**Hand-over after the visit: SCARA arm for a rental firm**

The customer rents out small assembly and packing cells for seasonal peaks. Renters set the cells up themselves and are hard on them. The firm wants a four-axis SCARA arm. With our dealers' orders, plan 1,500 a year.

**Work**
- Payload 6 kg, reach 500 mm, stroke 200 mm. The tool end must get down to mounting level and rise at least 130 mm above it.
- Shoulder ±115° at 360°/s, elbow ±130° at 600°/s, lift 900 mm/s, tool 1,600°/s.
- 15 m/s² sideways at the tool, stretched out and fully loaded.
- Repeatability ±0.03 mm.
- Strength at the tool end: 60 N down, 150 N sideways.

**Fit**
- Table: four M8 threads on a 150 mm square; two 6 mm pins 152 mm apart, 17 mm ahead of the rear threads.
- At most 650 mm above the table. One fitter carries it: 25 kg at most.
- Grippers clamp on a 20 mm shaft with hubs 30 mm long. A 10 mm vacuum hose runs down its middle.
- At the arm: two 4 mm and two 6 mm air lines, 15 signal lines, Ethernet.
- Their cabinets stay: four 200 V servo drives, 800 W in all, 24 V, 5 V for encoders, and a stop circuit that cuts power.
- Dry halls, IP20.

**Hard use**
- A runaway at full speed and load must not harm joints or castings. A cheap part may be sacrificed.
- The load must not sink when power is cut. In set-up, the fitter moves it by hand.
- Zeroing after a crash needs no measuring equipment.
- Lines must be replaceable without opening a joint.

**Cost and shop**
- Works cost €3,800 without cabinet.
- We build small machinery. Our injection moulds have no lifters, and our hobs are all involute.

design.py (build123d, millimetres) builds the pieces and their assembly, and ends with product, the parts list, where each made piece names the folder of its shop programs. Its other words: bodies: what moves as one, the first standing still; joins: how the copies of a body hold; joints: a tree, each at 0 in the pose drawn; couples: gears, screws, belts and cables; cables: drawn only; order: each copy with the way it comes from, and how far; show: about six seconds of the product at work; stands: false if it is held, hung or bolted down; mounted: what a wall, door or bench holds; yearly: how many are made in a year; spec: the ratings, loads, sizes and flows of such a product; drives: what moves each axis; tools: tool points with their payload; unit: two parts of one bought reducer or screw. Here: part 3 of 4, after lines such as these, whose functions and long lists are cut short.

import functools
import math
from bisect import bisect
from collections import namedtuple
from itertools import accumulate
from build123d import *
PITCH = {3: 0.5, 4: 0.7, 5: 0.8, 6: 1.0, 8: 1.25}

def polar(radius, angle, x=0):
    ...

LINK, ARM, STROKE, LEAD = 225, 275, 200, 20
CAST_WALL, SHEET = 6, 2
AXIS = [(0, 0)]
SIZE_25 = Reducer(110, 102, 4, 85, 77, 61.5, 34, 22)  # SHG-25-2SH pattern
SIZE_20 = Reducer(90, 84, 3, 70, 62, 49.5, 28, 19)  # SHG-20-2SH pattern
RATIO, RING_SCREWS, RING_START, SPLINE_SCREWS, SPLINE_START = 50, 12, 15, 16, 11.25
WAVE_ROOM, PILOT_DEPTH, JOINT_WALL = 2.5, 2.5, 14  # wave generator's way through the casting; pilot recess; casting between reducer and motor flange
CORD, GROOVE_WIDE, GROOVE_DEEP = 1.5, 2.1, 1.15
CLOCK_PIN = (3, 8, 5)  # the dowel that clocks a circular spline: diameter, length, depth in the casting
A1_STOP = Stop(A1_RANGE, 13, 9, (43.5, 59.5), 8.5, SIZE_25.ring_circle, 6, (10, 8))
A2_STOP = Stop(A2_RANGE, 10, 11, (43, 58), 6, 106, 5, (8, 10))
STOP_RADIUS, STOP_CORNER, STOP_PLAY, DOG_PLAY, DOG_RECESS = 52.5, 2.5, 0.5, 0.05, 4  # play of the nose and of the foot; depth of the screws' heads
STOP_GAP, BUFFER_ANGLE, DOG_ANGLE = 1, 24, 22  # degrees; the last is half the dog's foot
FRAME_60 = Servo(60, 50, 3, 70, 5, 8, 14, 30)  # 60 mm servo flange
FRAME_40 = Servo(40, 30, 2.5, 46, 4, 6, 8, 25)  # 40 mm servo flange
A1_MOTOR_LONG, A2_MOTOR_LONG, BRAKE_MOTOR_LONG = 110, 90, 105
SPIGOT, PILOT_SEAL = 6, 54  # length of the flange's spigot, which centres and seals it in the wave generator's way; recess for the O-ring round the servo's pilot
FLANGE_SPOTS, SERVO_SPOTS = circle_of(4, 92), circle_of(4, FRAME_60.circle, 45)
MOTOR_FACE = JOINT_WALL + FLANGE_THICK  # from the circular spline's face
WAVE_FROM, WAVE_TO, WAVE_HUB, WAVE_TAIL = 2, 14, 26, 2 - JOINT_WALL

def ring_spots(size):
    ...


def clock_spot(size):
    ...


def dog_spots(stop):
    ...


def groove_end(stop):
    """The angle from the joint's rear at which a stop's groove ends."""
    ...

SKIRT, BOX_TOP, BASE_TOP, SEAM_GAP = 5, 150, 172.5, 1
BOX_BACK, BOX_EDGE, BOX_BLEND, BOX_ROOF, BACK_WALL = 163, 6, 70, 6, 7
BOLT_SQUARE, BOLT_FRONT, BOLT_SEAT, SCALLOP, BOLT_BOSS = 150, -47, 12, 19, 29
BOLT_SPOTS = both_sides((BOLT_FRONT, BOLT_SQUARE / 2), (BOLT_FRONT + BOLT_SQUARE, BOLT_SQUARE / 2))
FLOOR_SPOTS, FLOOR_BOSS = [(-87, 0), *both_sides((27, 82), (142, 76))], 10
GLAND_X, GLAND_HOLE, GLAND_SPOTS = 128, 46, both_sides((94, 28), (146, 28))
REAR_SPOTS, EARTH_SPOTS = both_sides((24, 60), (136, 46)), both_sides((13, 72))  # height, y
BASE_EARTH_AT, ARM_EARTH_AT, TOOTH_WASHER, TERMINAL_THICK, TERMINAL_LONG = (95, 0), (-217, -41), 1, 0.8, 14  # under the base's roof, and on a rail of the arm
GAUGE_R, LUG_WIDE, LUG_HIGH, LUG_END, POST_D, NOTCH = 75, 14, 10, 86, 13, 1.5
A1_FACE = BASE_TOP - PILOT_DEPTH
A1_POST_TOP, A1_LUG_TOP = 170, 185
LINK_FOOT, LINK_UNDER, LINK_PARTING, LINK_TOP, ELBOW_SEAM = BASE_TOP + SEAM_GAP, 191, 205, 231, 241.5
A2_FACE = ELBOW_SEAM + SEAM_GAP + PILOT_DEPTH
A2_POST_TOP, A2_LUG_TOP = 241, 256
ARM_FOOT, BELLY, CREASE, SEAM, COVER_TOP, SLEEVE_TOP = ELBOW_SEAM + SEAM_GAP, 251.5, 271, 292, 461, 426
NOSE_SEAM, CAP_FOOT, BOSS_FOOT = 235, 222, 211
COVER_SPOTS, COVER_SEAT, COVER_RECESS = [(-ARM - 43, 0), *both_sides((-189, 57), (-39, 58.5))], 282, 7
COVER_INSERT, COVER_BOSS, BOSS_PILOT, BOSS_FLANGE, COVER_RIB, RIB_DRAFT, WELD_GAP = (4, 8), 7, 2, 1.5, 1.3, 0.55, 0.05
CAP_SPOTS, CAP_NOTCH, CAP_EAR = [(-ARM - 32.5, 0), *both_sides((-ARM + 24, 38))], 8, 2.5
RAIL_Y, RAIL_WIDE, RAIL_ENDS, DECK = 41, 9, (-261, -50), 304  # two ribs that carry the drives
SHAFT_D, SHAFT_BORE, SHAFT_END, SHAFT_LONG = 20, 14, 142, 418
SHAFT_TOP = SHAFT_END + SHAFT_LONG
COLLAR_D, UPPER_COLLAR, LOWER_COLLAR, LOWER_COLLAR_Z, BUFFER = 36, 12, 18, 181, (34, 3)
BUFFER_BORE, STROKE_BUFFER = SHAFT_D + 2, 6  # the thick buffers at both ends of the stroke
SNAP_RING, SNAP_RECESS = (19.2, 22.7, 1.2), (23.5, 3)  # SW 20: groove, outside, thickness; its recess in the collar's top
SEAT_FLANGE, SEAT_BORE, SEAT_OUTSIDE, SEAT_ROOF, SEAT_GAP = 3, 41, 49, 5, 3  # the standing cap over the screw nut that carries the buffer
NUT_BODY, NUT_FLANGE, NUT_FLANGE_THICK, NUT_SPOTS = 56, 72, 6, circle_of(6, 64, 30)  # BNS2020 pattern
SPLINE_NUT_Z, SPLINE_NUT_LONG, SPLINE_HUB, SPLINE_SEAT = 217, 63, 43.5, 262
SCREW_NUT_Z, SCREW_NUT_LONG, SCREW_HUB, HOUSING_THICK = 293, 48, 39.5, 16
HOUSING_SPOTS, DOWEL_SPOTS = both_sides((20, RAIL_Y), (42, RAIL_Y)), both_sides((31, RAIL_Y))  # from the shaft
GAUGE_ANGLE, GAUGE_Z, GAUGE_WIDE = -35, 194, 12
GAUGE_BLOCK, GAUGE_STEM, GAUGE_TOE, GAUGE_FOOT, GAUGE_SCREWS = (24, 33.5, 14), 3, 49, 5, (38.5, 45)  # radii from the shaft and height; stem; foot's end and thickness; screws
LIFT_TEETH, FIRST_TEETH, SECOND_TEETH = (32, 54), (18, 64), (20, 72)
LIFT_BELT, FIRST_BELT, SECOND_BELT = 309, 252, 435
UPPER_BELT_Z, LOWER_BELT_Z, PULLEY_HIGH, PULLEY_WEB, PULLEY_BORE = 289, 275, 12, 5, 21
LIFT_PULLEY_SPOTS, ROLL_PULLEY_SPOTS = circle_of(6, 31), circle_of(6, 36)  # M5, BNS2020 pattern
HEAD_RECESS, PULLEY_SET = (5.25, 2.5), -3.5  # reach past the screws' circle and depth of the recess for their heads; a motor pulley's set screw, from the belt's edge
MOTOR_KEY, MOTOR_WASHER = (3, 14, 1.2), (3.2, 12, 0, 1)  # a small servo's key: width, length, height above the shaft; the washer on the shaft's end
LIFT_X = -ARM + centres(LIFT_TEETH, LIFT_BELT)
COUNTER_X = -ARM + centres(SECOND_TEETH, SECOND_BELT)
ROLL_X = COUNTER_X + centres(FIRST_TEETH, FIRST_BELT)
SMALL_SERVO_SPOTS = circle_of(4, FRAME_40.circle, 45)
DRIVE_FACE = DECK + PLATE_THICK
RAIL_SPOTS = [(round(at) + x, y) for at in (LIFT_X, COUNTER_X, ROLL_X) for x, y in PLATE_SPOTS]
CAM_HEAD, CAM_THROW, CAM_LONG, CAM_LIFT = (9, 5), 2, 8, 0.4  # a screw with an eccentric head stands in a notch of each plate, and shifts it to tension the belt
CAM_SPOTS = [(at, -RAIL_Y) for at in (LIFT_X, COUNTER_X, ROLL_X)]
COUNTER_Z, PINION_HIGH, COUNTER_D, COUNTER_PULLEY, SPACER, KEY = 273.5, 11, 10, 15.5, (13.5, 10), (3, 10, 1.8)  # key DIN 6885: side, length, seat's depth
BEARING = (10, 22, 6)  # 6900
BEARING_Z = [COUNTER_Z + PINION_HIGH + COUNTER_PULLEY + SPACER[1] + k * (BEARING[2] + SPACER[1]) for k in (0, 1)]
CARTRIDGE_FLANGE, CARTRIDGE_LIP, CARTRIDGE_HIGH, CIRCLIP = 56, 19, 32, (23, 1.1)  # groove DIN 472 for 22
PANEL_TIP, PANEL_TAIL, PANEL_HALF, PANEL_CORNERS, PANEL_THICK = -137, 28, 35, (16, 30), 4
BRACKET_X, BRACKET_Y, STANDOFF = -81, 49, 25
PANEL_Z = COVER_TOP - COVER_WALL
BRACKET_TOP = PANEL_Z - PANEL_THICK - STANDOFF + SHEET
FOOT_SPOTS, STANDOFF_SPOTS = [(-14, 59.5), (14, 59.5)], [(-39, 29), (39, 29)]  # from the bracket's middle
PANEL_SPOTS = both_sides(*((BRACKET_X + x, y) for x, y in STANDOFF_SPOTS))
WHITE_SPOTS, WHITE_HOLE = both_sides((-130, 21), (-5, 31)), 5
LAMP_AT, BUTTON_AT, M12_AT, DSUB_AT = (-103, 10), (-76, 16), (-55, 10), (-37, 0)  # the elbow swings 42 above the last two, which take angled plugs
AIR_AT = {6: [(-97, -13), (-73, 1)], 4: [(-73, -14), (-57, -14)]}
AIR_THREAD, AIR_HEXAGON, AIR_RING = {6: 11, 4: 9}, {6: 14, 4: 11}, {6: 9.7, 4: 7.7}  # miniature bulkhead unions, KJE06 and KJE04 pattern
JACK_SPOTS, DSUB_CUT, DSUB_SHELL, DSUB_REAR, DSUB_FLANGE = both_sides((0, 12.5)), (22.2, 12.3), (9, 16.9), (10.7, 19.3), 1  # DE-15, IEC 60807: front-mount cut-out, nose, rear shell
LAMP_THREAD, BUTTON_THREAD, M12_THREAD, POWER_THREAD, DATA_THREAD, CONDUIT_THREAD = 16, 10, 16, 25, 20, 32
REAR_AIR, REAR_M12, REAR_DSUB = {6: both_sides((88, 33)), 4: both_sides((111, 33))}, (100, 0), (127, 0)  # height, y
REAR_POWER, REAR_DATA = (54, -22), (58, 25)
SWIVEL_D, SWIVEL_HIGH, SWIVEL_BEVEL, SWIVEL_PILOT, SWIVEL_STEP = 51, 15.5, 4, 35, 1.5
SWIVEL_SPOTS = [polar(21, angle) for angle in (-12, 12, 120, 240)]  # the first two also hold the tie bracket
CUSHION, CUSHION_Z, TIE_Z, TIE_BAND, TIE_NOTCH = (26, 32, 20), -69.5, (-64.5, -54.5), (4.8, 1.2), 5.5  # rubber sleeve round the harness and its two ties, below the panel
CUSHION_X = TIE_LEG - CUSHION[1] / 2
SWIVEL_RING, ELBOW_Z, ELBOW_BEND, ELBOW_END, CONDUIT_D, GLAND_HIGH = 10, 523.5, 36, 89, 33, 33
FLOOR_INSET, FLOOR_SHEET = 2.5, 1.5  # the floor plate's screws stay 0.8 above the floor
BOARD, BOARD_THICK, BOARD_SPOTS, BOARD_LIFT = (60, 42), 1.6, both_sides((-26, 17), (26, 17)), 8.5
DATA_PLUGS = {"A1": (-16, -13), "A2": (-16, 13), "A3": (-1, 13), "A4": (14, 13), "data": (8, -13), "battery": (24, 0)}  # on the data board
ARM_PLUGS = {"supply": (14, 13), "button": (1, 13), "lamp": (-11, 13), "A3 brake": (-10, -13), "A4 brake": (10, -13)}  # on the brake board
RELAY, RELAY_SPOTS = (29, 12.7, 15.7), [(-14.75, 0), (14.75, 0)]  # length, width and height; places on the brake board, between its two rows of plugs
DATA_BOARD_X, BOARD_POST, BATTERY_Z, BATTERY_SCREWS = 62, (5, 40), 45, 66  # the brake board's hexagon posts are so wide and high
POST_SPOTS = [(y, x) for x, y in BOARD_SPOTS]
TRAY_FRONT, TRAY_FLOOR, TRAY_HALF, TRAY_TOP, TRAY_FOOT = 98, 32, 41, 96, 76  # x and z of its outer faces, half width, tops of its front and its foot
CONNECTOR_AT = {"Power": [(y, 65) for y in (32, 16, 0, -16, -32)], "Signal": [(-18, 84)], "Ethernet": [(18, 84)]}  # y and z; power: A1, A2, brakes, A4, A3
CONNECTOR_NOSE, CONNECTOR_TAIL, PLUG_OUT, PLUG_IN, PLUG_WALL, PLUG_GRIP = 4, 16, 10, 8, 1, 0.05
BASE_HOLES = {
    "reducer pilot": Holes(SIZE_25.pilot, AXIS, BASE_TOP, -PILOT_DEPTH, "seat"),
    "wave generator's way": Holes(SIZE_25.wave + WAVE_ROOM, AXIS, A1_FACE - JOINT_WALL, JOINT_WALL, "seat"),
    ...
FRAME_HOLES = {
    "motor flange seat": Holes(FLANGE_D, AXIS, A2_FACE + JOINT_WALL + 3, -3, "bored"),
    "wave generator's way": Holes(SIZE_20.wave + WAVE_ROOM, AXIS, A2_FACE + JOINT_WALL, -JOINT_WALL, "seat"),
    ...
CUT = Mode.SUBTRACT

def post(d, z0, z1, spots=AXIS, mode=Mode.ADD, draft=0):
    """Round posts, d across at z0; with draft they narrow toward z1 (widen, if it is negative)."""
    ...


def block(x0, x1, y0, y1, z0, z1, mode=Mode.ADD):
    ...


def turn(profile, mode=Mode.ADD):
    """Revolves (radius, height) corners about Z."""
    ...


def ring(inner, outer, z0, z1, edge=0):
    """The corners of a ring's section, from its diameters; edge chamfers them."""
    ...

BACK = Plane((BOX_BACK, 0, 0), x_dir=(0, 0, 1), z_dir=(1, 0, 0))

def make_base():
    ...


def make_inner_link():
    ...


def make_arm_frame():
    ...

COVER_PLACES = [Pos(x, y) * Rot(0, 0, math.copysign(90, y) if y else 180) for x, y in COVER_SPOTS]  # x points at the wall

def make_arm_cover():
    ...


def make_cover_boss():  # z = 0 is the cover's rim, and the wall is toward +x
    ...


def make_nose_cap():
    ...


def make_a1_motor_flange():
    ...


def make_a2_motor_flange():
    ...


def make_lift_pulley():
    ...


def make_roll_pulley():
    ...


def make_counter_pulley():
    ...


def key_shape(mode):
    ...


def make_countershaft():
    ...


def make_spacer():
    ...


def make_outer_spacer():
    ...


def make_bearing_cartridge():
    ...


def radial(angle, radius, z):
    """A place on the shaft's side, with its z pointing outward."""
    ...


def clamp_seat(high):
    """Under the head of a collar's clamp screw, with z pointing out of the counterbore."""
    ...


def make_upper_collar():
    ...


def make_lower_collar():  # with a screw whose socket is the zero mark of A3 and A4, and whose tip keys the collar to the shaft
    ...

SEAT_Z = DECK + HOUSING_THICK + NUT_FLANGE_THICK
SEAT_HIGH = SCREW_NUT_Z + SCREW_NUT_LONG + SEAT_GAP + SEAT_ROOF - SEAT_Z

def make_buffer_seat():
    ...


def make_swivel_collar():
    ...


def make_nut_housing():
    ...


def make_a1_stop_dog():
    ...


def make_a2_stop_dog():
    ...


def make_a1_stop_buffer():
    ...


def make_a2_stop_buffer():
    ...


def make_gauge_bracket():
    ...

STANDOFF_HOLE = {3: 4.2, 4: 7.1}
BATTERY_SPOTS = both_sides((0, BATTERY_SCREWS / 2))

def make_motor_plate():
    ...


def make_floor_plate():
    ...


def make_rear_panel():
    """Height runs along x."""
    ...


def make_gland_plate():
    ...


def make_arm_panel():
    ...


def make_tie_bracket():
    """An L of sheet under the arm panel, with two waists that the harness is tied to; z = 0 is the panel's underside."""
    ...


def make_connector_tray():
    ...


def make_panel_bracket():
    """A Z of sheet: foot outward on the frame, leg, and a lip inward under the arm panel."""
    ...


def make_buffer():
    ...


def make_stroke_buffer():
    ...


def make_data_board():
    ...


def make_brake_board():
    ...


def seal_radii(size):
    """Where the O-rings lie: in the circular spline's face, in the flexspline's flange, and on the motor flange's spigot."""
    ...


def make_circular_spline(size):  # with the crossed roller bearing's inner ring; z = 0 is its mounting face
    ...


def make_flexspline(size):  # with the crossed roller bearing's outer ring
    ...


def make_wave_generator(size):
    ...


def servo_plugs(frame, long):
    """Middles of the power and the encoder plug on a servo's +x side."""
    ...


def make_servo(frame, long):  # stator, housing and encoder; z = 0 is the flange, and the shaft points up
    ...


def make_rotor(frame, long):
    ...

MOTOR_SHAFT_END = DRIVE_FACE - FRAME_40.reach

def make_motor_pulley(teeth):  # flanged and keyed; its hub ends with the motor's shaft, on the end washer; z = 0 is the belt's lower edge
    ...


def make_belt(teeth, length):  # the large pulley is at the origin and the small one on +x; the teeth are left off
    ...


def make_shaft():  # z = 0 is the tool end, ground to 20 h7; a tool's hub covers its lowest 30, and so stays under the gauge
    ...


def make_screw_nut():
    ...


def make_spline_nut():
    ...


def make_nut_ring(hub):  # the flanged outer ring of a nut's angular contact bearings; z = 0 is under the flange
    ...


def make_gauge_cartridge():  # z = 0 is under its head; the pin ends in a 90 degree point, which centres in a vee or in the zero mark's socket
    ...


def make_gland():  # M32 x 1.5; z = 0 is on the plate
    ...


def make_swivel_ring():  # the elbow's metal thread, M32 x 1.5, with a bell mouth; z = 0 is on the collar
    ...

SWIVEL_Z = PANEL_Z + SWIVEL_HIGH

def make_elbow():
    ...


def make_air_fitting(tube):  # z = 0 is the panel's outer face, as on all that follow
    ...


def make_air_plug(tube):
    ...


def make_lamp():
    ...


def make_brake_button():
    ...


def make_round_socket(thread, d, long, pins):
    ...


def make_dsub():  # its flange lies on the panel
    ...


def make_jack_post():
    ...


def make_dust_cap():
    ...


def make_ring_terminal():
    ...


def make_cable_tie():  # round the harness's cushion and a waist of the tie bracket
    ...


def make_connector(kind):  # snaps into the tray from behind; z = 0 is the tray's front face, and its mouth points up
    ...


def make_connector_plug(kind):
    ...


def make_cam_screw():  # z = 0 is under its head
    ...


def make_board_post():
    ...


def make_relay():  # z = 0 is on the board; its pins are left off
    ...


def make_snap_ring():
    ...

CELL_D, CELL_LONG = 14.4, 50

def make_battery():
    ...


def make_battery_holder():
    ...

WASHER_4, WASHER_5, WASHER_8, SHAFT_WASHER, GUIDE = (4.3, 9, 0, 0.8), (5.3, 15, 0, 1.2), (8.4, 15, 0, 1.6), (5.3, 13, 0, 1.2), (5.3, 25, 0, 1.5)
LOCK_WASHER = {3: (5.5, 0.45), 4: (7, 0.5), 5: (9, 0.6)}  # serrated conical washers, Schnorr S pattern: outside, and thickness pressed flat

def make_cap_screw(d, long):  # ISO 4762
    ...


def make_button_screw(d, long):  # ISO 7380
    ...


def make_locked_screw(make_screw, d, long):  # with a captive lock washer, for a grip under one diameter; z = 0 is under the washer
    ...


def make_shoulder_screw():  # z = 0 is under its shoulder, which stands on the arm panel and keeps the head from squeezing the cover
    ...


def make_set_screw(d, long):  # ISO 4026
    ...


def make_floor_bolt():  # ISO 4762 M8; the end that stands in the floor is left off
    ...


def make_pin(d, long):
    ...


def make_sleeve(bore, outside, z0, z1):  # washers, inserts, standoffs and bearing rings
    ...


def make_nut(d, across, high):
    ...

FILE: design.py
def make_clinch_nut():  # M3
    with BuildPart() as nut:
        post(STANDOFF_HOLE[3], -0.9, 0)
        post(6.3, 0, 1.5)
        post(3, -1, 2, mode=CUT)
    return nut.part


def make_o_ring(radius):
    with BuildPart() as seal:
        Torus(radius, CORD / 2)
    return seal.part


def make_key():
    with BuildPart() as key:
        key_shape(Mode.ADD)
    return key.part


def make_circlip():
    with BuildPart() as clip:
        turn(ring(CARTRIDGE_LIP, CIRCLIP[0], 0, 1))
        block(0, CIRCLIP[0], -2.5, 2.5, 0, 1, CUT)
    return clip.part


# ================================================================ places
FLIP = Rot(180, 0, 0)
AT_ARM, AT_SHAFT = Pos(-LINK, 0, 0), Pos(-LINK - ARM, 0, 0)
JOINTS = [(Pos(0, 0, A1_FACE), SIZE_25), (AT_ARM * Pos(0, 0, A2_FACE) * FLIP, SIZE_20)]  # on the circular spline's face, z toward the link
A1_UNIT, A2_UNIT = (place for place, _ in JOINTS)
A1_DOG, A2_DOG = Pos(0, 0, LINK_FOOT + A1_STOP.thick) * FLIP, AT_ARM * Pos(0, 0, ARM_FOOT + A2_STOP.thick) * FLIP
A1_BUFFERS, A2_BUFFERS = ([Pos(x, 0, top - stop.deep) * Rot(0, 0, side * (groove_end(stop) - BUFFER_ANGLE / 2)) for side in (-1, 1)]
                          for x, top, stop in ((0, BASE_TOP, A1_STOP), (-LINK, ELBOW_SEAM, A2_STOP)))
SERVO = Pos(0, 0, -MOTOR_FACE)
LIFT_DRIVE, COUNTER_DRIVE, ROLL_DRIVE = (AT_ARM * Pos(x, 0, 0) for x in (LIFT_X, COUNTER_X, ROLL_X))
SMALL_SERVO = Pos(0, 0, DRIVE_FACE) * Rot(0, 0, -90) * FLIP
ARM_PANEL, REAR = AT_ARM * Pos(0, 0, PANEL_Z), BACK.offset(SHEET).location  # the panels' outer faces
BRACKETS = [AT_ARM * Pos(BRACKET_X, 0, 0) * Rot(0, 0, turned) for turned in (0, 180)]
ARM_BOARD = COUNTER_DRIVE * Pos(0, 0, DRIVE_FACE + BOARD_POST[1]) * Rot(0, 0, -90)
DATA_BOARD = Pos(DATA_BOARD_X, 0, SKIRT + BOARD_LIFT)
GAUGE_BRACKET = AT_SHAFT * Pos(0, 0, GAUGE_Z) * Rot(0, 0, GAUGE_ANGLE) * Rot(90, 0, 0)
AIR_PORTS = {tube: [*(ARM_PANEL * Pos(x, y, 0) for x, y in AIR_AT[tube]), *(REAR * Pos(x, y, 0) for x, y in REAR_AIR[tube])] for tube in (4, 6)}
M12_PORTS, DSUB_PORTS = ([ARM_PANEL * Pos(*arm, 0), REAR * Pos(*rear, 0)] for arm, rear in ((M12_AT, REAR_M12), (DSUB_AT, REAR_DSUB)))
LAMP, BUTTON, POWER, DATA = ARM_PANEL * Pos(*LAMP_AT, 0), ARM_PANEL * Pos(*BUTTON_AT, 0), REAR * Pos(*REAR_POWER, 0), REAR * Pos(*REAR_DATA, 0)
UNDER_PANEL = ARM_PANEL * Pos(0, 0, -PANEL_THICK)
ON_TRAY = Plane((TRAY_FRONT, 0, 0), x_dir=(0, 1, 0), z_dir=(-1, 0, 0)).location  # its front face
CONNECTORS = {kind: [Pos(0, y, z) * ON_TRAY for y, z in spots] for kind, spots in CONNECTOR_AT.items()}
BATTERY = Pos(0, 0, BATTERY_Z) * ON_TRAY * Rot(0, 0, 90)
BASE_EARTH, ARM_EARTH = Pos(*BASE_EARTH_AT, BOX_TOP - BOX_ROOF) * FLIP, AT_ARM * Pos(*ARM_EARTH_AT, DECK)
TERMINALS = [point * Pos(0, 0, TOOTH_WASHER + k * TERMINAL_THICK) * Rot(0, 0, 90 + 180 * k) for point, k in ((BASE_EARTH, 0), (BASE_EARTH, 1), (ARM_EARTH, 0))]
COLLAR_SEATS = [AT_SHAFT * Pos(0, 0, z) * clamp_seat(high) for z, high in ((SHAFT_TOP - UPPER_COLLAR, UPPER_COLLAR), (LOWER_COLLAR_Z, LOWER_COLLAR))]


def behind(port):
    """The place of a port's nut, behind its panel."""
    return port * Pos(0, 0, -PANEL_THICK if port.position.Z > BASE_TOP else -SHEET) * FLIP


def each(piece, place, spots, z=0, turned=Location()):
    return [place * Pos(x, y, z) * turned * piece for x, y in spots]


# ================================================================ harness
def through(body, place, point=(0, 0, 0), way=(0, 0, 1)):
    at = (place * Pos(*point)).position
    return [body, [round(v, 2) for v in at], [round(v, 3) for v in (place * Pos(*point) * Pos(*way)).position - at]]


def via(body, point, way):
    return through(body, AT_ARM if body == "arm" else Location(), point, way)


# The conduit's middle line from the base to the arm: body, x, z, and the angle that it has turned from upright.
# Its arch hangs free between the two fittings; the middle points ride with the link
GLAND_TOP = BOX_TOP + SHEET + GLAND_HIGH
CONDUIT = [("base", GLAND_X, GLAND_TOP - 20, 0), ("base", GLAND_X - 2, 285, 6), ("link", 93, 398, 30), ("link", 18, 469, 56), ("swivel", ELBOW_END + 30 - LINK, ELBOW_Z - 2.5, 80), ("swivel", ELBOW_END - LINK, ELBOW_Z, 90)]
BUNDLE = [("base", GLAND_X, BOX_TOP - 10, 0), *CONDUIT, ("swivel", ELBOW_BEND - LINK, ELBOW_Z, 90), ("swivel", -LINK, ELBOW_Z - ELBOW_BEND, 180), ("arm", -LINK, PANEL_Z, 180)]
# Between the swivel and the cushion the lines bow apart like a basket, which gives them the length to wind up; under the cushion they turn upward again
CUSHION_FOOT = PANEL_Z - PANEL_THICK + CUSHION_Z
BASKET, BASKET_SPREAD, TURN_DEEP = [("arm", CUSHION_X / 2 - LINK, 432, 194)], 1.5, 19
CLAMPED = [("arm", CUSHION_X - LINK, CUSHION_FOOT + z, 180) for z in (CUSHION[2], 0)]
LOOP_X, LOOP_TOP = 58, 120  # the service loops in the base let the rear panel and its tray come out by 100


def along(line, out=0, side=0):
    points = []
    for body, x, z, angle in line:
        c, s = polar(1, angle)
        points.append([body, [round(x + out * c, 2), round(side, 2), round(z + out * s, 2)], [round(-s, 3), 0, round(c, 3)]])
    return points


def cable(d, finish, *points):
    return {"d": d, "finish": finish, "through": list(points)}


def strand(d, finish, place, start, rise, end):
    """A line from the base through the conduit into the arm; place is its radius and angle in the bundle, and rise the place where it comes up again beside the cushion."""
    out, side = polar(*place)
    bend = []
    if rise:
        foot, head = Vector(CUSHION_X - out, side, CUSHION_FOOT), Vector(*rise, CUSHION_FOOT)
        bend = [via("arm", tuple((foot + head) / 2 - (0, 0, TURN_DEEP)), tuple((head - foot).normalized())), via("arm", tuple(head), UPWARD)]
    return cable(d, finish, *start, *along(BUNDLE, out, side), *along(BASKET, out * BASKET_SPREAD, side * BASKET_SPREAD), *along(CLAMPED, out, side), *bend, *end)


def from_rear(port, deep, across=(0, 0)):
    return through("base", port, (*across, -deep), (0, 0, -1))


def to_panel(port, deep):
    return through("arm", port, (0, 0, -deep))


def to_plug(body, place, frame, long, plug, aside=0):
    x, y, z = servo_plugs(frame, long)[plug]
    return through(body, place, (x, y + aside, z - 8), (0, 0, 1))


def on_board(body, place, x, y, way):
    return through(body, place, (x, y, BOARD_THICK + 6), (0, 0, way))


def on_terminal(body, k, way):
    return through(body, TERMINALS[k], (TERMINAL_LONG, 0, 2), (way, 0, 0))


ORANGE, GREEN, GREY, BLUE, YELLOW, TURQUOISE = (f"{colour} plastic" for colour in ("orange", "green", "grey", "blue", "yellow", "#20a0a0"))
A1_PLUGS, A2_PLUGS = (("base", A1_UNIT * SERVO, FRAME_60, A1_MOTOR_LONG), ("arm", A2_UNIT * SERVO, FRAME_60, A2_MOTOR_LONG))
LIFT_PLUGS, ROLL_PLUGS = (("arm", drive * SMALL_SERVO, FRAME_40, BRAKE_MOTOR_LONG) for drive in (LIFT_DRIVE, ROLL_DRIVE))
AHEAD, BACKWARD, UPWARD, DOWNWARD = (-1, 0, 0), (1, 0, 0), (0, 0, 1), (0, 0, -1)


def data_plug(name, way=1):
    return on_board("base", DATA_BOARD, *DATA_PLUGS[name], way)


def arm_plug(name, way=1):
    return on_board("arm", ARM_BOARD, *ARM_PLUGS[name], way)


def pigtail(d, finish, start, kind, k=0):
    """From a socket in the rear panel to the back of a connector on the tray, in two arcs."""
    end = through("base", CONNECTORS[kind][k], (0, 0, -CONNECTOR_TAIL))
    run = Vector(end[1]) - Vector(start[1])
    middle = 2 * run.dot(Vector(AHEAD)) * run / run.dot(run) - AHEAD
    return cable(d, finish, start, via("base", tuple(Vector(start[1]) + run / 2), tuple(middle)), end)


def from_tray(kind, k=0):
    return through("base", CONNECTORS[kind][k], (0, 0, CONNECTOR_NOSE + PLUG_OUT))


def tray_loop(kind, k=0):
    """From a plug on the tray forward, up, and back over the tray."""
    (y, z), x = CONNECTOR_AT[kind][k], TRAY_FRONT - CONNECTOR_NOSE - PLUG_OUT
    return [from_tray(kind, k), via("base", (x - (LOOP_TOP - z) / 2, 0.8 * y, (z + LOOP_TOP) / 2), UPWARD), via("base", (x, 0.5 * y, LOOP_TOP), BACKWARD)]


def hose_loop(tube, k):
    """From a union in the rear panel forward along the base's wall, up, and back."""
    side = math.copysign(1, AIR_PORTS[tube][k].position.Y)
    y, z, top, x = {6: (49, 76, 119, 84), 4: (42, 98, 130, 78)}[tube]
    return [from_rear(AIR_PORTS[tube][k], 12), via("base", (x + 22, side * y, z), AHEAD), via("base", (x - (top - z) / 2 - 4, side * (y - 2), (z + top) / 2), UPWARD),
            via("base", (x + 6, side * (y - 14), top), (0.8, -0.6 * side, 0))]


def encoder_loop(name):
    x = DATA_BOARD_X + DATA_PLUGS[name][0]
    return [data_plug(name), via("base", (LOOP_X - 12, 0.4 * x + 4, 100), UPWARD), via("base", (LOOP_X + 18, 0.3 * x, LOOP_TOP + 7), (1, -0.2, 0))]


def harness():
    return [
        cable(CONDUIT_D, "black plastic", *along(CONDUIT)),  # corrugated polyamide conduit NW 29; its ribs are left off
        *(pigtail(4, finish, from_rear(POWER, 12, across), "Power", k) for k, (finish, across) in enumerate(zip((ORANGE, ORANGE, GREY, ORANGE, ORANGE), ((3, -6), (6, -2), (6, 3), (2, 6), (-3, 6))))),
        pigtail(6, GREY, from_rear(DSUB_PORTS[1], 12), "Signal"),
        pigtail(6, TURQUOISE, from_rear(M12_PORTS[1], 12), "Ethernet"),
        cable(6, ORANGE, from_tray("Power", 0), via("base", (34, 54, 66), AHEAD), via("base", (12, 54, 46), DOWNWARD), via("base", (34, 42, 25), (0.6, -0.8, 0)), via("base", (38, 16, 48), UPWARD), to_plug(*A1_PLUGS, 0)),
        strand(5, ORANGE, (9.6, 180), tray_loop("Power", 1), None, [via("arm", (28, -6, 367), (0.55, -0.4, -0.7)), to_plug(*A2_PLUGS, 0)]),
        strand(5, ORANGE, (9.6, 288), tray_loop("Power", 4), (-20, -36), [via("arm", (-48, -40, 416), AHEAD), via("arm", (LIFT_X + 16, -38, 416), AHEAD), to_plug(*LIFT_PLUGS, 0)]),
        strand(5, ORANGE, (9.6, 252), tray_loop("Power", 3), (-10, -38), [via("arm", (-34, -38, 408), AHEAD), via("arm", (ROLL_X + 16, -38, 408), AHEAD), to_plug(*ROLL_PLUGS, 0)]),
        strand(4, GREY, (9.6, 108), tray_loop("Power", 2), None, [via("arm", (-6, 24, 366), (-0.9, 0.4, 0)), via("arm", (-72, 30, 378), AHEAD), via("arm", (-106, 6, 380), (-0.4, -0.9, 0)), arm_plug("supply", -1)]),
        cable(6, GREEN, from_rear(DATA, 12), via("base", (116, -48, 50), (-1, -0.3, 0)), via("base", (44, -58, 42), AHEAD), via("base", (22, -54, 62), UPWARD), via("base", (44, -46, 82), (1, 0.4, 0)),
              via("base", (67, -28, 52), (0.1, 0.5, -1)), data_plug("data", -1)),
        cable(4, GREEN, data_plug("A1"), via("base", (50, -28, 35), (0.25, -1, 0)), via("base", (38, -47, 30), (-1, 0, -0.25)), via("base", (26, -30, 25), (0.4, 1, 0)), to_plug(*A1_PLUGS, 1)),
        strand(4, GREEN, (9.6, 144), encoder_loop("A2"), None, [to_plug(*A2_PLUGS, 1)]),
        strand(4, GREEN, (9.6, 324), encoder_loop("A3"), (-26, -28), [via("arm", (-58, -33, 424), AHEAD), via("arm", (LIFT_X + 24, -27, 426), AHEAD), to_plug(*LIFT_PLUGS, 1)]),
        strand(4, GREEN, (9.6, 216), encoder_loop("A4"), (-14, -27), [via("arm", (ROLL_X + 24, -25, 426), AHEAD), to_plug(*ROLL_PLUGS, 1)]),
        cable(2, "red plastic", through("base", BATTERY, (0, -CELL_LONG / 2 - 3, 6), (0, -1, 0)), via("base", (80, 46, 36), AHEAD), via("base", (50, 36, 30), (0, -1, 0)), via("base", (76, 22, 32), (0.8, -0.6, 0)), data_plug("battery", -1)),
        cable(3, GREY, arm_plug("A3 brake"), via("arm", (-152, -18, 392), (-0.4, -1, 0.2)), via("arm", (LIFT_X + 8, -37, 396), AHEAD), to_plug(*LIFT_PLUGS, 0, 3.5)),
        cable(3, GREY, arm_plug("A4 brake"), via("arm", (COUNTER_X - 13, -10, 370), UPWARD), via("arm", (ROLL_X - 30, -26, 394), BACKWARD), to_plug(*ROLL_PLUGS, 0, 3.5)),
        cable(3, GREY, arm_plug("lamp"), to_panel(LAMP, 16)),
        cable(3, GREY, arm_plug("button"), via("arm", (-94, 8, 416), (0.6, 0.3, 0.75)), to_panel(BUTTON, 14)),
        strand(6, GREY, (9.6, 0), tray_loop("Signal"), DSUB_AT, [to_panel(DSUB_PORTS[0], 12)]),
        strand(6, TURQUOISE, (3.5, 90), tray_loop("Ethernet"), (-26, 18), [via("arm", (-39, 14, 418), (-0.65, -0.2, 0.75)), to_panel(M12_PORTS[0], 12)]),
        strand(6, BLUE, (3.5, 330), hose_loop(6, 3), (-30, -9), [via("arm", (-56, -7, 419), AHEAD), via("arm", (-74, -8, 419), AHEAD), to_panel(AIR_PORTS[6][0], 12)]),
        strand(6, BLUE, (3.5, 210), hose_loop(6, 2), (-24, 8), [via("arm", (-49, 6, 421), (-1, -0.1, 0.2)), to_panel(AIR_PORTS[6][1], 12)]),
        strand(4, BLUE, (9.6, 72), hose_loop(4, 3), (-20, -14), [via("arm", (-52, -18, 424), (-1, 0, 0.1)), to_panel(AIR_PORTS[4][0], 12)]),
        strand(4, BLUE, (9.6, 38), hose_loop(4, 2), (-28, -17), [via("arm", (-42, -14, 426), (-0.8, 0, 0.6)), to_panel(AIR_PORTS[4][1], 12)]),
        cable(2.5, YELLOW, from_rear(POWER, 12, (-4, -4)), via("base", (128, 46, 66), (-0.3, 0.3, 1)), via("base", (130, 20, 110), (0, -1, 0.2)), via("base", (128, -26, 118), (-0.2, -1, 0.2)),
              via("base", (106, -40, 132), (-1, 0, 0.4)), on_terminal("base", 0, -1)),
        strand(2.5, YELLOW, (5.6, 270), [on_terminal("base", 1, 1), via("base", (105, 28, 122), (0.5, -0.2, -1)), via("base", (120, 6, 108), (0.5, -1, 0))], None,
               [via("arm", (-4, -24, 365), (-0.7, -0.7, 0)), via("arm", (-60, -42, 362), AHEAD), via("arm", (-185, -42, 362), AHEAD), via("arm", (ARM_EARTH_AT[0], -15, 325), DOWNWARD), on_terminal("arm", 2, -1)]),
    ]


# ================================================================ lists for the product
def copies(name, first, last=None):
    """Copies 1 to first of a piece, or first to last."""
    return [f"{name}-{k}" for k in (range(1, first + 1) if last is None else range(first, last + 1))]


def on_tray(half):
    return [name for kind, spots in CONNECTOR_AT.items() for name in copies(f"{kind} {half}", len(spots))]


def put(names, way=None, travel=30, **more):
    return {"put": [names] if isinstance(names, str) else names, **({"from": list(way), "travel": travel} if way else {}), **more}


def group(name, *steps):
    return {"group": name, "steps": list(steps)}


def thread(d, pitch, z0, z1, spots=AXIS, male=False):
    return [{"male": male, "d": d, "pitch": pitch, "from": [x, y, z0], "to": [x, y, z1]} for x, y in spots]


def made(folder, material, finish, **more):
    return {"folder": folder, "material": material, "finish": finish, **more}


def bought(name, finish, grams, material="steel", **more):
    return {"bought": name, "finish": finish, "material": material, "grams": grams, **more}


def panel_nut(d, pitch, high):
    return bought(f"thin locknut M{d} x {pitch}, nickel-plated", "nickel", round(d * d * high / 200, 1), "brass", threads=thread(d, pitch, 0, high))


def locked_screw(standard, d, long, finish, grams):
    return bought(f"screw and washer assembly: {standard} M{d} x {long} with a captive serrated lock washer", finish, grams, "stainless steel" if "stainless" in finish else "steel",
                  threads=thread(d, PITCH[d], 0, LOCK_WASHER[d][1] - long, male=True))


def hinge(name, on, moves, x, z, **more):
    return {"name": name, "type": "hinge", "on": on, "moves": moves, "at": [x, 0, z], "axis": [0, 0, 1], **more}


def pose(a1, a2, a3, a4, seconds):
    """A step of the show. The conduit pulls its elbow round until it points at the base's gland."""
    x, y = polar(LINK, 180 + a1)
    return {"move": {"A1": a1, "A2": a2, "A3": a3, "A4": a4, "swivel": round(math.degrees(math.atan2(-y, GLAND_X - x)) - a1 - a2)}, "seconds": seconds}


DOWN, ABOVE, BEHIND_BASE = DOWNWARD, UPWARD, BACKWARD
WHITE = "#f2f2f0"
REDUCER_25, REDUCER_20 = (f"strain wave reducer, size {size}, {RATIO}:1, with crossed roller bearing and a dowel hole (SHG-{size}-{RATIO}-2SH type)" for size in (25, 20))
MOTOR_400 = "AC servo motor 400 W 200 V, 1.27 N m, 2.8 A, 60 mm flange, with oil seal and 17-bit multi-turn absolute encoder"
MOTOR_200 = "AC servo motor 200 W 200 V, 0.64 N m, 1.6 A, 60 mm flange, with oil seal and 17-bit multi-turn absolute encoder"
MOTOR_100 = "AC servo motor 100 W 200 V, 0.32 N m, 1.1 A, 40 mm flange, keyed and tapped shaft, with 24 V 7 W spring brake and 17-bit multi-turn absolute encoder"
BALL_SCREW = "hollow ball screw 20 x 20 with spline grooves, its ends machined to drawing, its rotary nut on angular contact ball bearings (BNS2020 type)"
BALL_SPLINE = "rotary ball spline nut 20 with angular contact bearings (BNS2020 type)"
SWIVEL_ELBOW = "swivel elbow fitting for NW 29 conduit, metal thread M32 x 1.5"

if __name__ == "__main__":
    plate, bracket, spacer, terminal, cover_boss = make_motor_plate(), make_panel_bracket(), make_spacer(), make_ring_terminal(), make_cover_boss()
    small_servo, small_rotor = make_servo(FRAME_40, BRAKE_MOTOR_LONG), make_rotor(FRAME_40, BRAKE_MOTOR_LONG)
    gauge, stroke_buffer, dsub, jack_post, tie = make_gauge_cartridge(), make_stroke_buffer(), make_dsub(), make_jack_post(), make_cable_tie()
    a1_buffer, a2_buffer, power_connector, power_plug = make_a1_stop_buffer(), make_a2_stop_buffer(), make_connector("Power"), make_connector_plug("Power")
    m12_socket, pulley_screw, pilot_seal = make_round_socket(M12_THREAD, 14, 10, 8), make_set_screw(3, 5), make_o_ring((FRAME_60.pilot + CORD) / 2)
    fittings, plugs = ({tube: make(tube) for tube in (4, 6)} for make in (make_air_fitting, make_air_plug))
    assembly = Compound(children=[
        make_base(),  # Base-1
        make_inner_link(),  # Inner link-1
        AT_ARM * make_arm_frame(),  # Arm frame-1
        AT_ARM * make_arm_cover(),  # Arm cover-1
        AT_ARM * make_nose_cap(),  # Nose cap-1
        A1_UNIT * make_circular_spline(SIZE_25),  # A1 circular spline-1
        A1_UNIT * make_flexspline(SIZE_25),  # A1 flexspline-1
        A1_UNIT * make_wave_generator(SIZE_25),  # A1 wave generator-1
        A1_UNIT * Pos(0, 0, GROOVE_DEEP / 2) * make_o_ring(seal_radii(SIZE_25)[0]),  # A1 spline seal-1
        A1_UNIT * Pos(0, 0, SIZE_25.height - GROOVE_DEEP / 2) * make_o_ring(seal_radii(SIZE_25)[1]),  # A1 ring seal-1
        A1_UNIT * SERVO * make_servo(FRAME_60, A1_MOTOR_LONG),  # A1 motor-1
        A1_UNIT * SERVO * make_rotor(FRAME_60, A1_MOTOR_LONG),  # A1 rotor-1
        *each(make_cap_screw(4, 30), A1_UNIT, ring_spots(SIZE_25)[1:-1], SIZE_25.height - SIZE_25.ring, FLIP),  # A1 ring screw
        A1_DOG * make_a1_stop_dog(),  # A1 stop dog-1
        *each(make_cap_screw(4, 35), A1_DOG, dog_spots(A1_STOP), A1_STOP.thick - DOG_RECESS),  # A1 dog screw
        *[place * a1_buffer for place in A1_BUFFERS],  # A1 stop buffer
        *each(make_cap_screw(4, 16), A1_UNIT, BASE_HOLES["spline screws"].spots, BASE_HOLES["spline screw heads"].depth - JOINT_WALL, FLIP),  # A1 spline screw
        A2_UNIT * make_circular_spline(SIZE_20),  # A2 circular spline-1
        A2_UNIT * make_flexspline(SIZE_20),  # A2 flexspline-1
        A2_UNIT * make_wave_generator(SIZE_20),  # A2 wave generator-1
        A2_UNIT * Pos(0, 0, GROOVE_DEEP / 2) * make_o_ring(seal_radii(SIZE_20)[0]),  # A2 spline seal-1
        A2_UNIT * Pos(0, 0, SIZE_20.height - GROOVE_DEEP / 2) * make_o_ring(seal_radii(SIZE_20)[1]),  # A2 ring seal-1
        A2_UNIT * SERVO * make_servo(FRAME_60, A2_MOTOR_LONG),  # A2 motor-1
        A2_UNIT * SERVO * make_rotor(FRAME_60, A2_MOTOR_LONG),  # A2 rotor-1
        *each(make_cap_screw(3, 25), A2_UNIT, ring_spots(SIZE_20), SIZE_20.height - SIZE_20.ring, FLIP),  # A2 ring screw
        A2_DOG * make_a2_stop_dog(),  # A2 stop dog-1
        *each(make_locked_screw(make_cap_screw, 4, 10), A2_DOG, dog_spots(A2_STOP), A2_STOP.thick - DOG_RECESS),  # A2 dog screw
        *[place * a2_buffer for place in A2_BUFFERS],  # A2 stop buffer
        *each(make_cap_screw(3, 16), A2_UNIT, FRAME_HOLES["spline screws"].spots, -FRAME_HOLES["spline screw heads"].depth - JOINT_WALL, FLIP),  # A2 spline screw
        *[pin for unit, size in JOINTS for pin in each(make_pin(*CLOCK_PIN[:2]), unit, clock_spot(size), -CLOCK_PIN[2])],  # Reducer dowel
        A1_UNIT * SERVO * make_a1_motor_flange(),  # A1 motor flange-1
        A2_UNIT * SERVO * make_a2_motor_flange(),  # A2 motor flange-1
        A1_UNIT * Pos(0, 0, SPIGOT / 2 - JOINT_WALL) * make_o_ring(seal_radii(SIZE_25)[2]),  # A1 spigot seal-1
        A2_UNIT * Pos(0, 0, SPIGOT / 2 - JOINT_WALL) * make_o_ring(seal_radii(SIZE_20)[2]),  # A2 spigot seal-1
        *[unit * SERVO * Pos(0, 0, GROOVE_DEEP / 2) * pilot_seal for unit, _ in JOINTS],  # Servo seal
        *each(make_cap_screw(4, 16), Location(), FLANGE_SPOTS, A1_FACE - MOTOR_FACE, FLIP),  # Flange screw
        *each(make_cap_screw(4, 16), AT_ARM, FLANGE_SPOTS, A2_FACE + MOTOR_FACE),  # Flange screw
        *[screw for unit, _ in JOINTS for screw in each(make_cap_screw(5, 16), unit * SERVO, SERVO_SPOTS, -FRAME_60.flange, FLIP)],  # Servo screw
        *[unit * Pos(0, 0, WAVE_TO) * make_sleeve(*WASHER_5) for unit, _ in JOINTS],  # End washer
        *[unit * Pos(0, 0, WAVE_TO + WASHER_5[3]) * make_cap_screw(5, 16) for unit, _ in JOINTS],  # Wave screw
        AT_SHAFT * Pos(0, 0, SHAFT_END) * make_shaft(),  # Shaft-1
        AT_SHAFT * Pos(0, 0, SPLINE_NUT_Z) * make_spline_nut(),  # Spline nut-1
        AT_SHAFT * Pos(0, 0, SPLINE_SEAT) * make_nut_ring(SPLINE_HUB),  # Spline nut ring-1
        AT_SHAFT * Pos(0, 0, SCREW_NUT_Z) * make_screw_nut(),  # Screw nut-1
        AT_SHAFT * Pos(0, 0, DECK + HOUSING_THICK) * make_nut_ring(SCREW_HUB),  # Screw nut ring-1
        *each(make_cap_screw(4, 12), AT_SHAFT, NUT_SPOTS, SPLINE_SEAT + NUT_FLANGE_THICK),  # Nut screw
        AT_SHAFT * Pos(0, 0, SEAT_Z) * make_buffer_seat(),  # Buffer seat-1
        *each(make_cap_screw(4, 16), AT_SHAFT, NUT_SPOTS, SEAT_Z + SEAT_FLANGE),  # Seat screw
        AT_SHAFT * Pos(0, 0, SPLINE_NUT_Z + SPLINE_NUT_LONG + PULLEY_WEB - PULLEY_HIGH) * make_roll_pulley(),  # Roll pulley-1
        *each(make_locked_screw(make_button_screw, 5, 10), AT_SHAFT, ROLL_PULLEY_SPOTS, SPLINE_NUT_Z + SPLINE_NUT_LONG + PULLEY_WEB - HEAD_RECESS[1]),  # Pulley screw
        AT_SHAFT * Pos(0, 0, SCREW_NUT_Z - PULLEY_WEB + PULLEY_HIGH) * FLIP * make_lift_pulley(),  # Lift pulley-1
        *each(make_locked_screw(make_button_screw, 5, 10), AT_SHAFT, LIFT_PULLEY_SPOTS, SCREW_NUT_Z - PULLEY_WEB + HEAD_RECESS[1], FLIP),  # Pulley screw
        AT_SHAFT * Pos(0, 0, DECK) * make_nut_housing(),  # Nut housing-1

        *each(make_pin(4, 16), AT_SHAFT, DOWEL_SPOTS, DECK - 8),  # Dowel
        *each(make_cap_screw(4, 25), AT_SHAFT, HOUSING_SPOTS, DECK + HOUSING_THICK),  # Housing screw
        AT_SHAFT * Pos(0, 0, SHAFT_TOP - UPPER_COLLAR) * make_upper_collar(),  # Upper collar-1
        AT_SHAFT * Pos(0, 0, LOWER_COLLAR_Z) * make_lower_collar(),  # Lower collar-1
        *[seat * make_cap_screw(4, 12) for seat in COLLAR_SEATS],  # Collar screw
        AT_SHAFT * radial(GAUGE_ANGLE, COLLAR_D / 2, GAUGE_Z) * make_button_screw(4, 10),  # Zero mark-1
        AT_SHAFT * Pos(0, 0, SHAFT_TOP - SNAP_RECESS[1]) * make_snap_ring(),  # Snap ring-1
        AT_SHAFT * Pos(0, 0, SHAFT_TOP - UPPER_COLLAR - BUFFER[1]) * make_buffer(),  # Buffer-1
        *[AT_SHAFT * Pos(0, 0, z) * stroke_buffer for z in (SPLINE_NUT_Z - STROKE_BUFFER, SEAT_Z + SEAT_HIGH)],  # Stroke buffer
        *[drive * Pos(0, 0, DECK) * plate for drive in (LIFT_DRIVE, COUNTER_DRIVE, ROLL_DRIVE)],  # Motor plate
        *each(make_sleeve(*WASHER_4), AT_ARM, RAIL_SPOTS, DRIVE_FACE),  # Plate washer
        *each(make_cap_screw(4, 12), AT_ARM, RAIL_SPOTS, DRIVE_FACE + WASHER_4[3]),  # Plate screw
        *each(make_cam_screw(), AT_ARM, CAM_SPOTS, DECK + CAM_LIFT),  # Cam screw
        *[drive * SMALL_SERVO * small_servo for drive in (LIFT_DRIVE, ROLL_DRIVE)],  # Brake motor
        *[drive * SMALL_SERVO * Rot(0, 0, 90) * small_rotor for drive in (LIFT_DRIVE, ROLL_DRIVE)],  # Brake rotor
        *[screw for drive in (LIFT_DRIVE, COUNTER_DRIVE, ROLL_DRIVE) for screw in each(make_cap_screw(4, 10), drive, SMALL_SERVO_SPOTS, DRIVE_FACE + FRAME_40.flange)],  # Drive screw
        LIFT_DRIVE * Pos(0, 0, UPPER_BELT_Z) * make_motor_pulley(LIFT_TEETH[0]),  # Lift motor pulley-1
        ROLL_DRIVE * Pos(0, 0, UPPER_BELT_Z) * make_motor_pulley(FIRST_TEETH[0]),  # Roll motor pulley-1
        *[drive * radial(180, FRAME_40.shaft / 2 + 5, UPPER_BELT_Z + PULLEY_SET) * pulley_screw for drive in (LIFT_DRIVE, ROLL_DRIVE)],  # Pulley set screw
        *[drive * Pos(0, 0, MOTOR_SHAFT_END) * FLIP * make_sleeve(*MOTOR_WASHER) for drive in (LIFT_DRIVE, ROLL_DRIVE)],  # Pulley washer
        *[drive * Pos(0, 0, MOTOR_SHAFT_END - MOTOR_WASHER[3]) * FLIP * make_locked_screw(make_cap_screw, 3, 6) for drive in (LIFT_DRIVE, ROLL_DRIVE)],  # Pulley end screw
        AT_SHAFT * Pos(0, 0, UPPER_BELT_Z) * make_belt(LIFT_TEETH, LIFT_BELT),  # Lift belt-1
        COUNTER_DRIVE * Pos(0, 0, UPPER_BELT_Z) * make_belt(FIRST_TEETH, FIRST_BELT),  # First roll belt-1
        AT_SHAFT * Pos(0, 0, LOWER_BELT_Z) * make_belt(SECOND_TEETH, SECOND_BELT),  # Second roll belt-1
        COUNTER_DRIVE * Pos(0, 0, DECK) * make_bearing_cartridge(),  # Bearing cartridge-1
        COUNTER_DRIVE * Pos(0, 0, COUNTER_Z) * make_countershaft(),  # Countershaft-1
        COUNTER_DRIVE * Pos(0, 0, COUNTER_Z) * make_key(),  # Key-1
        COUNTER_DRIVE * Pos(0, 0, COUNTER_Z + PINION_HIGH) * make_counter_pulley(),  # Counter pulley-1
        *[COUNTER_DRIVE * Pos(0, 0, z - SPACER[1]) * spacer for z in BEARING_Z],  # Spacer
        COUNTER_DRIVE * Pos(0, 0, BEARING_Z[1] - SPACER[1]) * make_outer_spacer(),  # Outer spacer-1
        *[COUNTER_DRIVE * Pos(0, 0, z) * make_sleeve(BEARING[0], 13.8, 0, BEARING[2]) for z in BEARING_Z],  # Bearing inner ring
        *[COUNTER_DRIVE * Pos(0, 0, z) * make_sleeve(13.9, BEARING[1], 0, BEARING[2]) for z in BEARING_Z],  # Bearing outer ring
        COUNTER_DRIVE * Pos(0, 0, BEARING_Z[1] + BEARING[2]) * make_circlip(),  # Circlip-1
        COUNTER_DRIVE * Pos(0, 0, BEARING_Z[1] + BEARING[2]) * make_sleeve(*SHAFT_WASHER),  # Shaft washer-1
        COUNTER_DRIVE * Pos(0, 0, COUNTER_Z) * FLIP * make_sleeve(*GUIDE),  # Belt guide-1
        COUNTER_DRIVE * Pos(0, 0, BEARING_Z[1] + BEARING[2] + SHAFT_WASHER[3]) * make_locked_screw(make_cap_screw, 5, 10),  # Countershaft screw-1
        COUNTER_DRIVE * Pos(0, 0, COUNTER_Z - GUIDE[3]) * FLIP * make_locked_screw(make_cap_screw, 5, 10),  # Countershaft screw-2
        *[place * bracket for place in BRACKETS],  # Panel bracket
        *each(make_locked_screw(make_cap_screw, 4, 10), AT_ARM, FRAME_HOLES["bracket screws"].spots, SEAM + SHEET),  # Bracket screw
        *[standoff for place in BRACKETS for standoff in each(make_sleeve(4, STANDOFF_HOLE[4], 0, STANDOFF), place, STANDOFF_SPOTS, BRACKET_TOP - SHEET)],  # Panel standoff
        ARM_BOARD * make_brake_board(),  # Brake board-1
        *each(make_relay(), ARM_BOARD, RELAY_SPOTS, BOARD_THICK),  # Relay
        DATA_BOARD * make_data_board(),  # Data board-1
        *each(make_board_post(), COUNTER_DRIVE, POST_SPOTS, DRIVE_FACE),  # Board post
        *each(make_sleeve(3, STANDOFF_HOLE[3], 0, BOARD_LIFT + FLOOR_SHEET), DATA_BOARD, BOARD_SPOTS, -BOARD_LIFT - FLOOR_SHEET),  # Board standoff
        *[screw for place in (ARM_BOARD, DATA_BOARD) for screw in each(make_button_screw(3, 6), place, BOARD_SPOTS, BOARD_THICK)],  # Board screw
        *[AT_ARM * place * Pos(0, 0, SEAM) * cover_boss for place in COVER_PLACES],  # Cover boss
        *each(make_sleeve(3, COVER_INSERT[0], -COVER_INSERT[1], 0), AT_ARM, COVER_SPOTS, SEAM - BOSS_PILOT, FLIP),  # Cover insert
        *each(make_cap_screw(3, 16), AT_ARM, COVER_SPOTS, COVER_SEAT, FLIP),  # Cover screw
        *each(make_cap_screw(3, 10), AT_ARM, CAP_SPOTS, NOSE_SEAM - CAP_EAR, FLIP),  # Nose screw
        *each(make_cap_screw(3, 12), AT_SHAFT, [polar(r, GAUGE_ANGLE) for r in GAUGE_SCREWS], NOSE_SEAM - GAUGE_FOOT, FLIP),  # Gauge screw
        GAUGE_BRACKET * make_gauge_bracket(),  # Gauge bracket-1
        Pos(GAUGE_R, 0, A1_LUG_TOP) * gauge,  # Gauge cartridge-1
        AT_ARM * Pos(GAUGE_R, 0, A2_LUG_TOP) * gauge,  # Gauge cartridge-2
        AT_SHAFT * radial(GAUGE_ANGLE, GAUGE_BLOCK[1], GAUGE_Z) * gauge,  # Gauge cartridge-3
        UNDER_PANEL * make_arm_panel(),  # Arm panel-1
        *each(make_cap_screw(4, 10), ARM_PANEL, PANEL_SPOTS),  # Arm panel screw
        *each(make_shoulder_screw(), ARM_PANEL, WHITE_SPOTS),  # White screw
        ARM_PANEL * make_swivel_collar(),  # Swivel collar-1
        UNDER_PANEL * make_tie_bracket(),  # Tie bracket-1
        UNDER_PANEL * Pos(CUSHION_X, 0, CUSHION_Z) * make_sleeve(*CUSHION[:2], 0, CUSHION[2]),  # Harness cushion-1
        *[UNDER_PANEL * Pos(CUSHION_X, 0, z) * tie for z in TIE_Z],  # Cable tie
        *each(make_cap_screw(3, 12), UNDER_PANEL, SWIVEL_SPOTS[:2], -SHEET, FLIP),  # Swivel screw
        *each(make_cap_screw(3, 12), UNDER_PANEL, SWIVEL_SPOTS[2:], 0, FLIP),  # Swivel screw
        AT_ARM * Pos(0, 0, SWIVEL_Z) * make_swivel_ring(),  # Swivel ring-1
        AT_ARM * Pos(0, 0, SWIVEL_Z) * make_elbow(),  # Conduit elbow-1
        LAMP * make_lamp(),  # Lamp-1
        BUTTON * make_brake_button(),  # Brake button-1
        *[port * fittings[4] for port in AIR_PORTS[4]],  # Small air fitting
        *[port * fittings[6] for port in AIR_PORTS[6]],  # Large air fitting
        *[port * plugs[4] for port in AIR_PORTS[4]],  # Small air plug
        *[port * plugs[6] for port in AIR_PORTS[6]],  # Large air plug
        *[port * m12_socket for port in M12_PORTS],  # Ethernet socket
        *[port * dsub for port in DSUB_PORTS],  # Signal socket
        *[jack for port in DSUB_PORTS for jack in each(jack_post, port, JACK_SPOTS, DSUB_FLANGE)],  # Jack post
        *[nut for port in DSUB_PORTS for nut in each(make_nut(3, 5.5, 2.4), behind(port), JACK_SPOTS)],  # Jack nut
        DSUB_PORTS[1] * Pos(0, 0, DSUB_FLANGE) * make_dust_cap(),  # Dust cap-1
        POWER * make_round_socket(POWER_THREAD, 34, 22, 20),  # Motor socket-1
        DATA * make_round_socket(DATA_THREAD, 26, 18, 17),  # Data socket-1
        *[behind(port) * make_nut(AIR_THREAD[4], AIR_HEXAGON[4], 3) for port in AIR_PORTS[4]],  # Nut M9
        *[behind(port) * make_nut(AIR_THREAD[6], AIR_HEXAGON[6], 3) for port in AIR_PORTS[6]],  # Nut M11
        behind(BUTTON) * make_nut(10, 12, 3),  # Nut M10-1
        *[behind(port) * make_nut(16, 19, 3) for port in (*M12_PORTS, LAMP)],  # Nut M16
        behind(DATA) * Pos(0, 0, SHEET) * make_nut(20, 24, 4),  # Nut M20-1
        behind(POWER) * Pos(0, 0, SHEET) * make_nut(25, 30, 4),  # Nut M25-1
        make_connector_tray(),  # Connector tray-1
        *[place * power_connector for place in CONNECTORS["Power"]],  # Power connector
        *[place * power_plug for place in CONNECTORS["Power"]],  # Power plug
        CONNECTORS["Signal"][0] * make_connector("Signal"),  # Signal connector-1
        CONNECTORS["Signal"][0] * make_connector_plug("Signal"),  # Signal plug-1
        CONNECTORS["Ethernet"][0] * make_connector("Ethernet"),  # Ethernet connector-1
        CONNECTORS["Ethernet"][0] * make_connector_plug("Ethernet"),  # Ethernet plug-1
        REAR * Pos(0, 0, -SHEET) * make_rear_panel(),  # Rear panel-1
        *each(make_locked_screw(make_button_screw, 4, 10), REAR, REAR_SPOTS),  # Panel screw
        Pos(0, 0, BOX_TOP) * make_gland_plate(),  # Gland plate-1
        *each(make_locked_screw(make_cap_screw, 4, 10), Location(), GLAND_SPOTS, BOX_TOP + SHEET),  # Gland plate screw
        Pos(GLAND_X, 0, BOX_TOP + SHEET) * make_gland(),  # Conduit gland-1
        behind(Pos(GLAND_X, 0, BOX_TOP + SHEET)) * make_nut(32, 38, 5),  # Nut M32-1
        Pos(0, 0, SKIRT - FLOOR_SHEET) * make_floor_plate(),  # Floor plate-1
        *each(make_locked_screw(make_button_screw, 4, 10), Location(), FLOOR_SPOTS, SKIRT - FLOOR_SHEET, FLIP),  # Panel screw
        BATTERY * make_battery_holder(),  # Battery holder-1
        BATTERY * Pos(0, CELL_LONG / 2, 2 + CELL_D / 2) * Rot(90, 0, 0) * make_battery(),  # Battery-1
        *each(make_button_screw(3, 6), BATTERY, BATTERY_SPOTS, 2),  # Board screw
        *each(make_clinch_nut(), BATTERY, BATTERY_SPOTS, -SHEET, FLIP),  # Clinch nut
        *[point * make_sleeve(4.3, 8, 0, TOOTH_WASHER) for point in (BASE_EARTH, ARM_EARTH)],  # Earth washer
        *[place * terminal for place in TERMINALS],  # Ring terminal
        *[place * Pos(0, 0, TERMINAL_THICK) * make_cap_screw(4, 8) for place in TERMINALS[1:]],  # Earth screw
        *each(make_set_screw(4, 20), BACK.location, EARTH_SPOTS, 13),  # Earth stud
        *[nut for z in (0, 3.2) for nut in each(make_nut(4, 7, 3.2), BACK.location, EARTH_SPOTS, z)],  # Earth nut
        *each(make_sleeve(*WASHER_8), Location(), BOLT_SPOTS, BOLT_SEAT),  # Floor washer
        *each(make_floor_bolt(), Location(), BOLT_SPOTS, BOLT_SEAT + WASHER_8[3]),  # Floor bolt
    ])

product = {
    "name": "SCARA robot, 6 kg, 500 mm reach",
    "yearly": 1500,
    "pieces": {
        "Base": made("base", "aluminium A356", f"{WHITE} paint"),
        "Inner link": made("inner_link", "aluminium A356", f"{WHITE} paint"),
        "Arm frame": made("arm_frame", "aluminium A356", f"{WHITE} paint"),
        "Arm cover": made("arm_cover", "PC-ABS", f"{WHITE} plastic"),
        "Cover boss": made("cover_boss", "PC-ABS", f"{WHITE} plastic"),
        "Nose cap": made("nose_cap", "PC-ABS", f"{WHITE} plastic"),
        "A1 motor flange": made("a1_motor_flange", "aluminium 6061-T6", "aluminium"),
        "A2 motor flange": made("a2_motor_flange", "aluminium 6061-T6", "aluminium"),
        "A1 stop dog": made("a1_stop_dog", "alloy steel 42CrMo4", "blackened steel"),
        "A2 stop dog": made("a2_stop_dog", "alloy steel 42CrMo4", "blackened steel"),
        "A1 stop buffer": made("a1_stop_buffer", "acetal (POM)", "white plastic"),
        "A2 stop buffer": made("a2_stop_buffer", "acetal (POM)", "white plastic"),
        "Buffer seat": made("buffer_seat", "aluminium 6061-T6", "aluminium"),
        "Nut housing": made("nut_housing", "aluminium 6061-T6", "aluminium"),
        "Lift pulley": made("lift_pulley", "aluminium 6061-T6", "aluminium"),
        "Roll pulley": made("roll_pulley", "aluminium 6061-T6", "aluminium"),
        "Counter pulley": made("counter_pulley", "aluminium 6061-T6", "aluminium"),
        "Countershaft": made("countershaft", "steel C45", "blackened steel"),
        "Spacer": made("spacer", "free-cutting steel 11SMnPb30", "steel"),
        "Outer spacer": made("outer_spacer", "free-cutting steel 11SMnPb30", "steel"),
        "Bearing cartridge": made("bearing_cartridge", "aluminium 6061-T6", "aluminium"),
        "Upper collar": made("upper_collar", "stainless steel 303", "stainless steel"),
        "Lower collar": made("lower_collar", "stainless steel 303", "stainless steel"),
        "Buffer": made("buffer", "rubber NBR", "#c9a24a rubber"),
        "Stroke buffer": made("stroke_buffer", "rubber NBR", "#c9a24a rubber"),
        "Swivel collar": made("swivel_collar", "aluminium 6061-T6", "#b9a88c anodised aluminium", threads=thread(CONDUIT_THREAD, 1.5, -SWIVEL_STEP, SWIVEL_HIGH)),
        "Gauge bracket": made("gauge_bracket", "aluminium 7075-T6", "aluminium"),
        "Motor plate": made("motor_plate", "mild steel S235", "zinc steel"),
        "Panel bracket": made("panel_bracket", "steel DC01", "zinc steel"),
        "Floor plate": made("floor_plate", "steel DC01", "zinc steel"),
        "Tie bracket": made("tie_bracket", "steel DC01", "zinc steel"),
        "Connector tray": made("connector_tray", "steel DC01", "zinc steel"),
        "Arm panel": made("arm_panel", "structural steel S355", "zinc steel"),
        "Rear panel": made("rear_panel", "stainless steel 304", "stainless steel"),
        "Gland plate": made("gland_plate", "stainless steel 304", "stainless steel"),
        "Data board": made("data_board", "FR4", "green plastic"),
        "Brake board": made("brake_board", "FR4", "green plastic"),
        "A1 circular spline": bought(REDUCER_25, "steel", 560, threads=thread(4, 0.7, 0, 9, BASE_HOLES["spline screws"].spots)),
        "A1 flexspline": bought(REDUCER_25, "steel", 590),
        "A1 wave generator": bought(REDUCER_25, "steel", 160),
        "A2 circular spline": bought(REDUCER_20, "steel", 330, threads=thread(3, 0.5, 0, 7, FRAME_HOLES["spline screws"].spots)),
        "A2 flexspline": bought(REDUCER_20, "steel", 370),
        "A2 wave generator": bought(REDUCER_20, "steel", 110),
        **{f"{joint} {name} seal": {"bought": f"ORING {2 * radius - CORD:g}x{CORD}", "material": "rubber NBR"}
           for joint, size in (("A1", SIZE_25), ("A2", SIZE_20)) for name, radius in zip(("spline", "ring", "spigot"), seal_radii(size))},
        "Servo seal": {"bought": f"ORING {FRAME_60.pilot}x{CORD}", "material": "rubber NBR"},
        "A1 motor": bought(MOTOR_400, "black paint", 1000),
        "A1 rotor": bought(MOTOR_400, "steel", 330, threads=thread(5, 0.8, FRAME_60.reach, FRAME_60.reach - 10)),
        "A2 motor": bought(MOTOR_200, "black paint", 700),
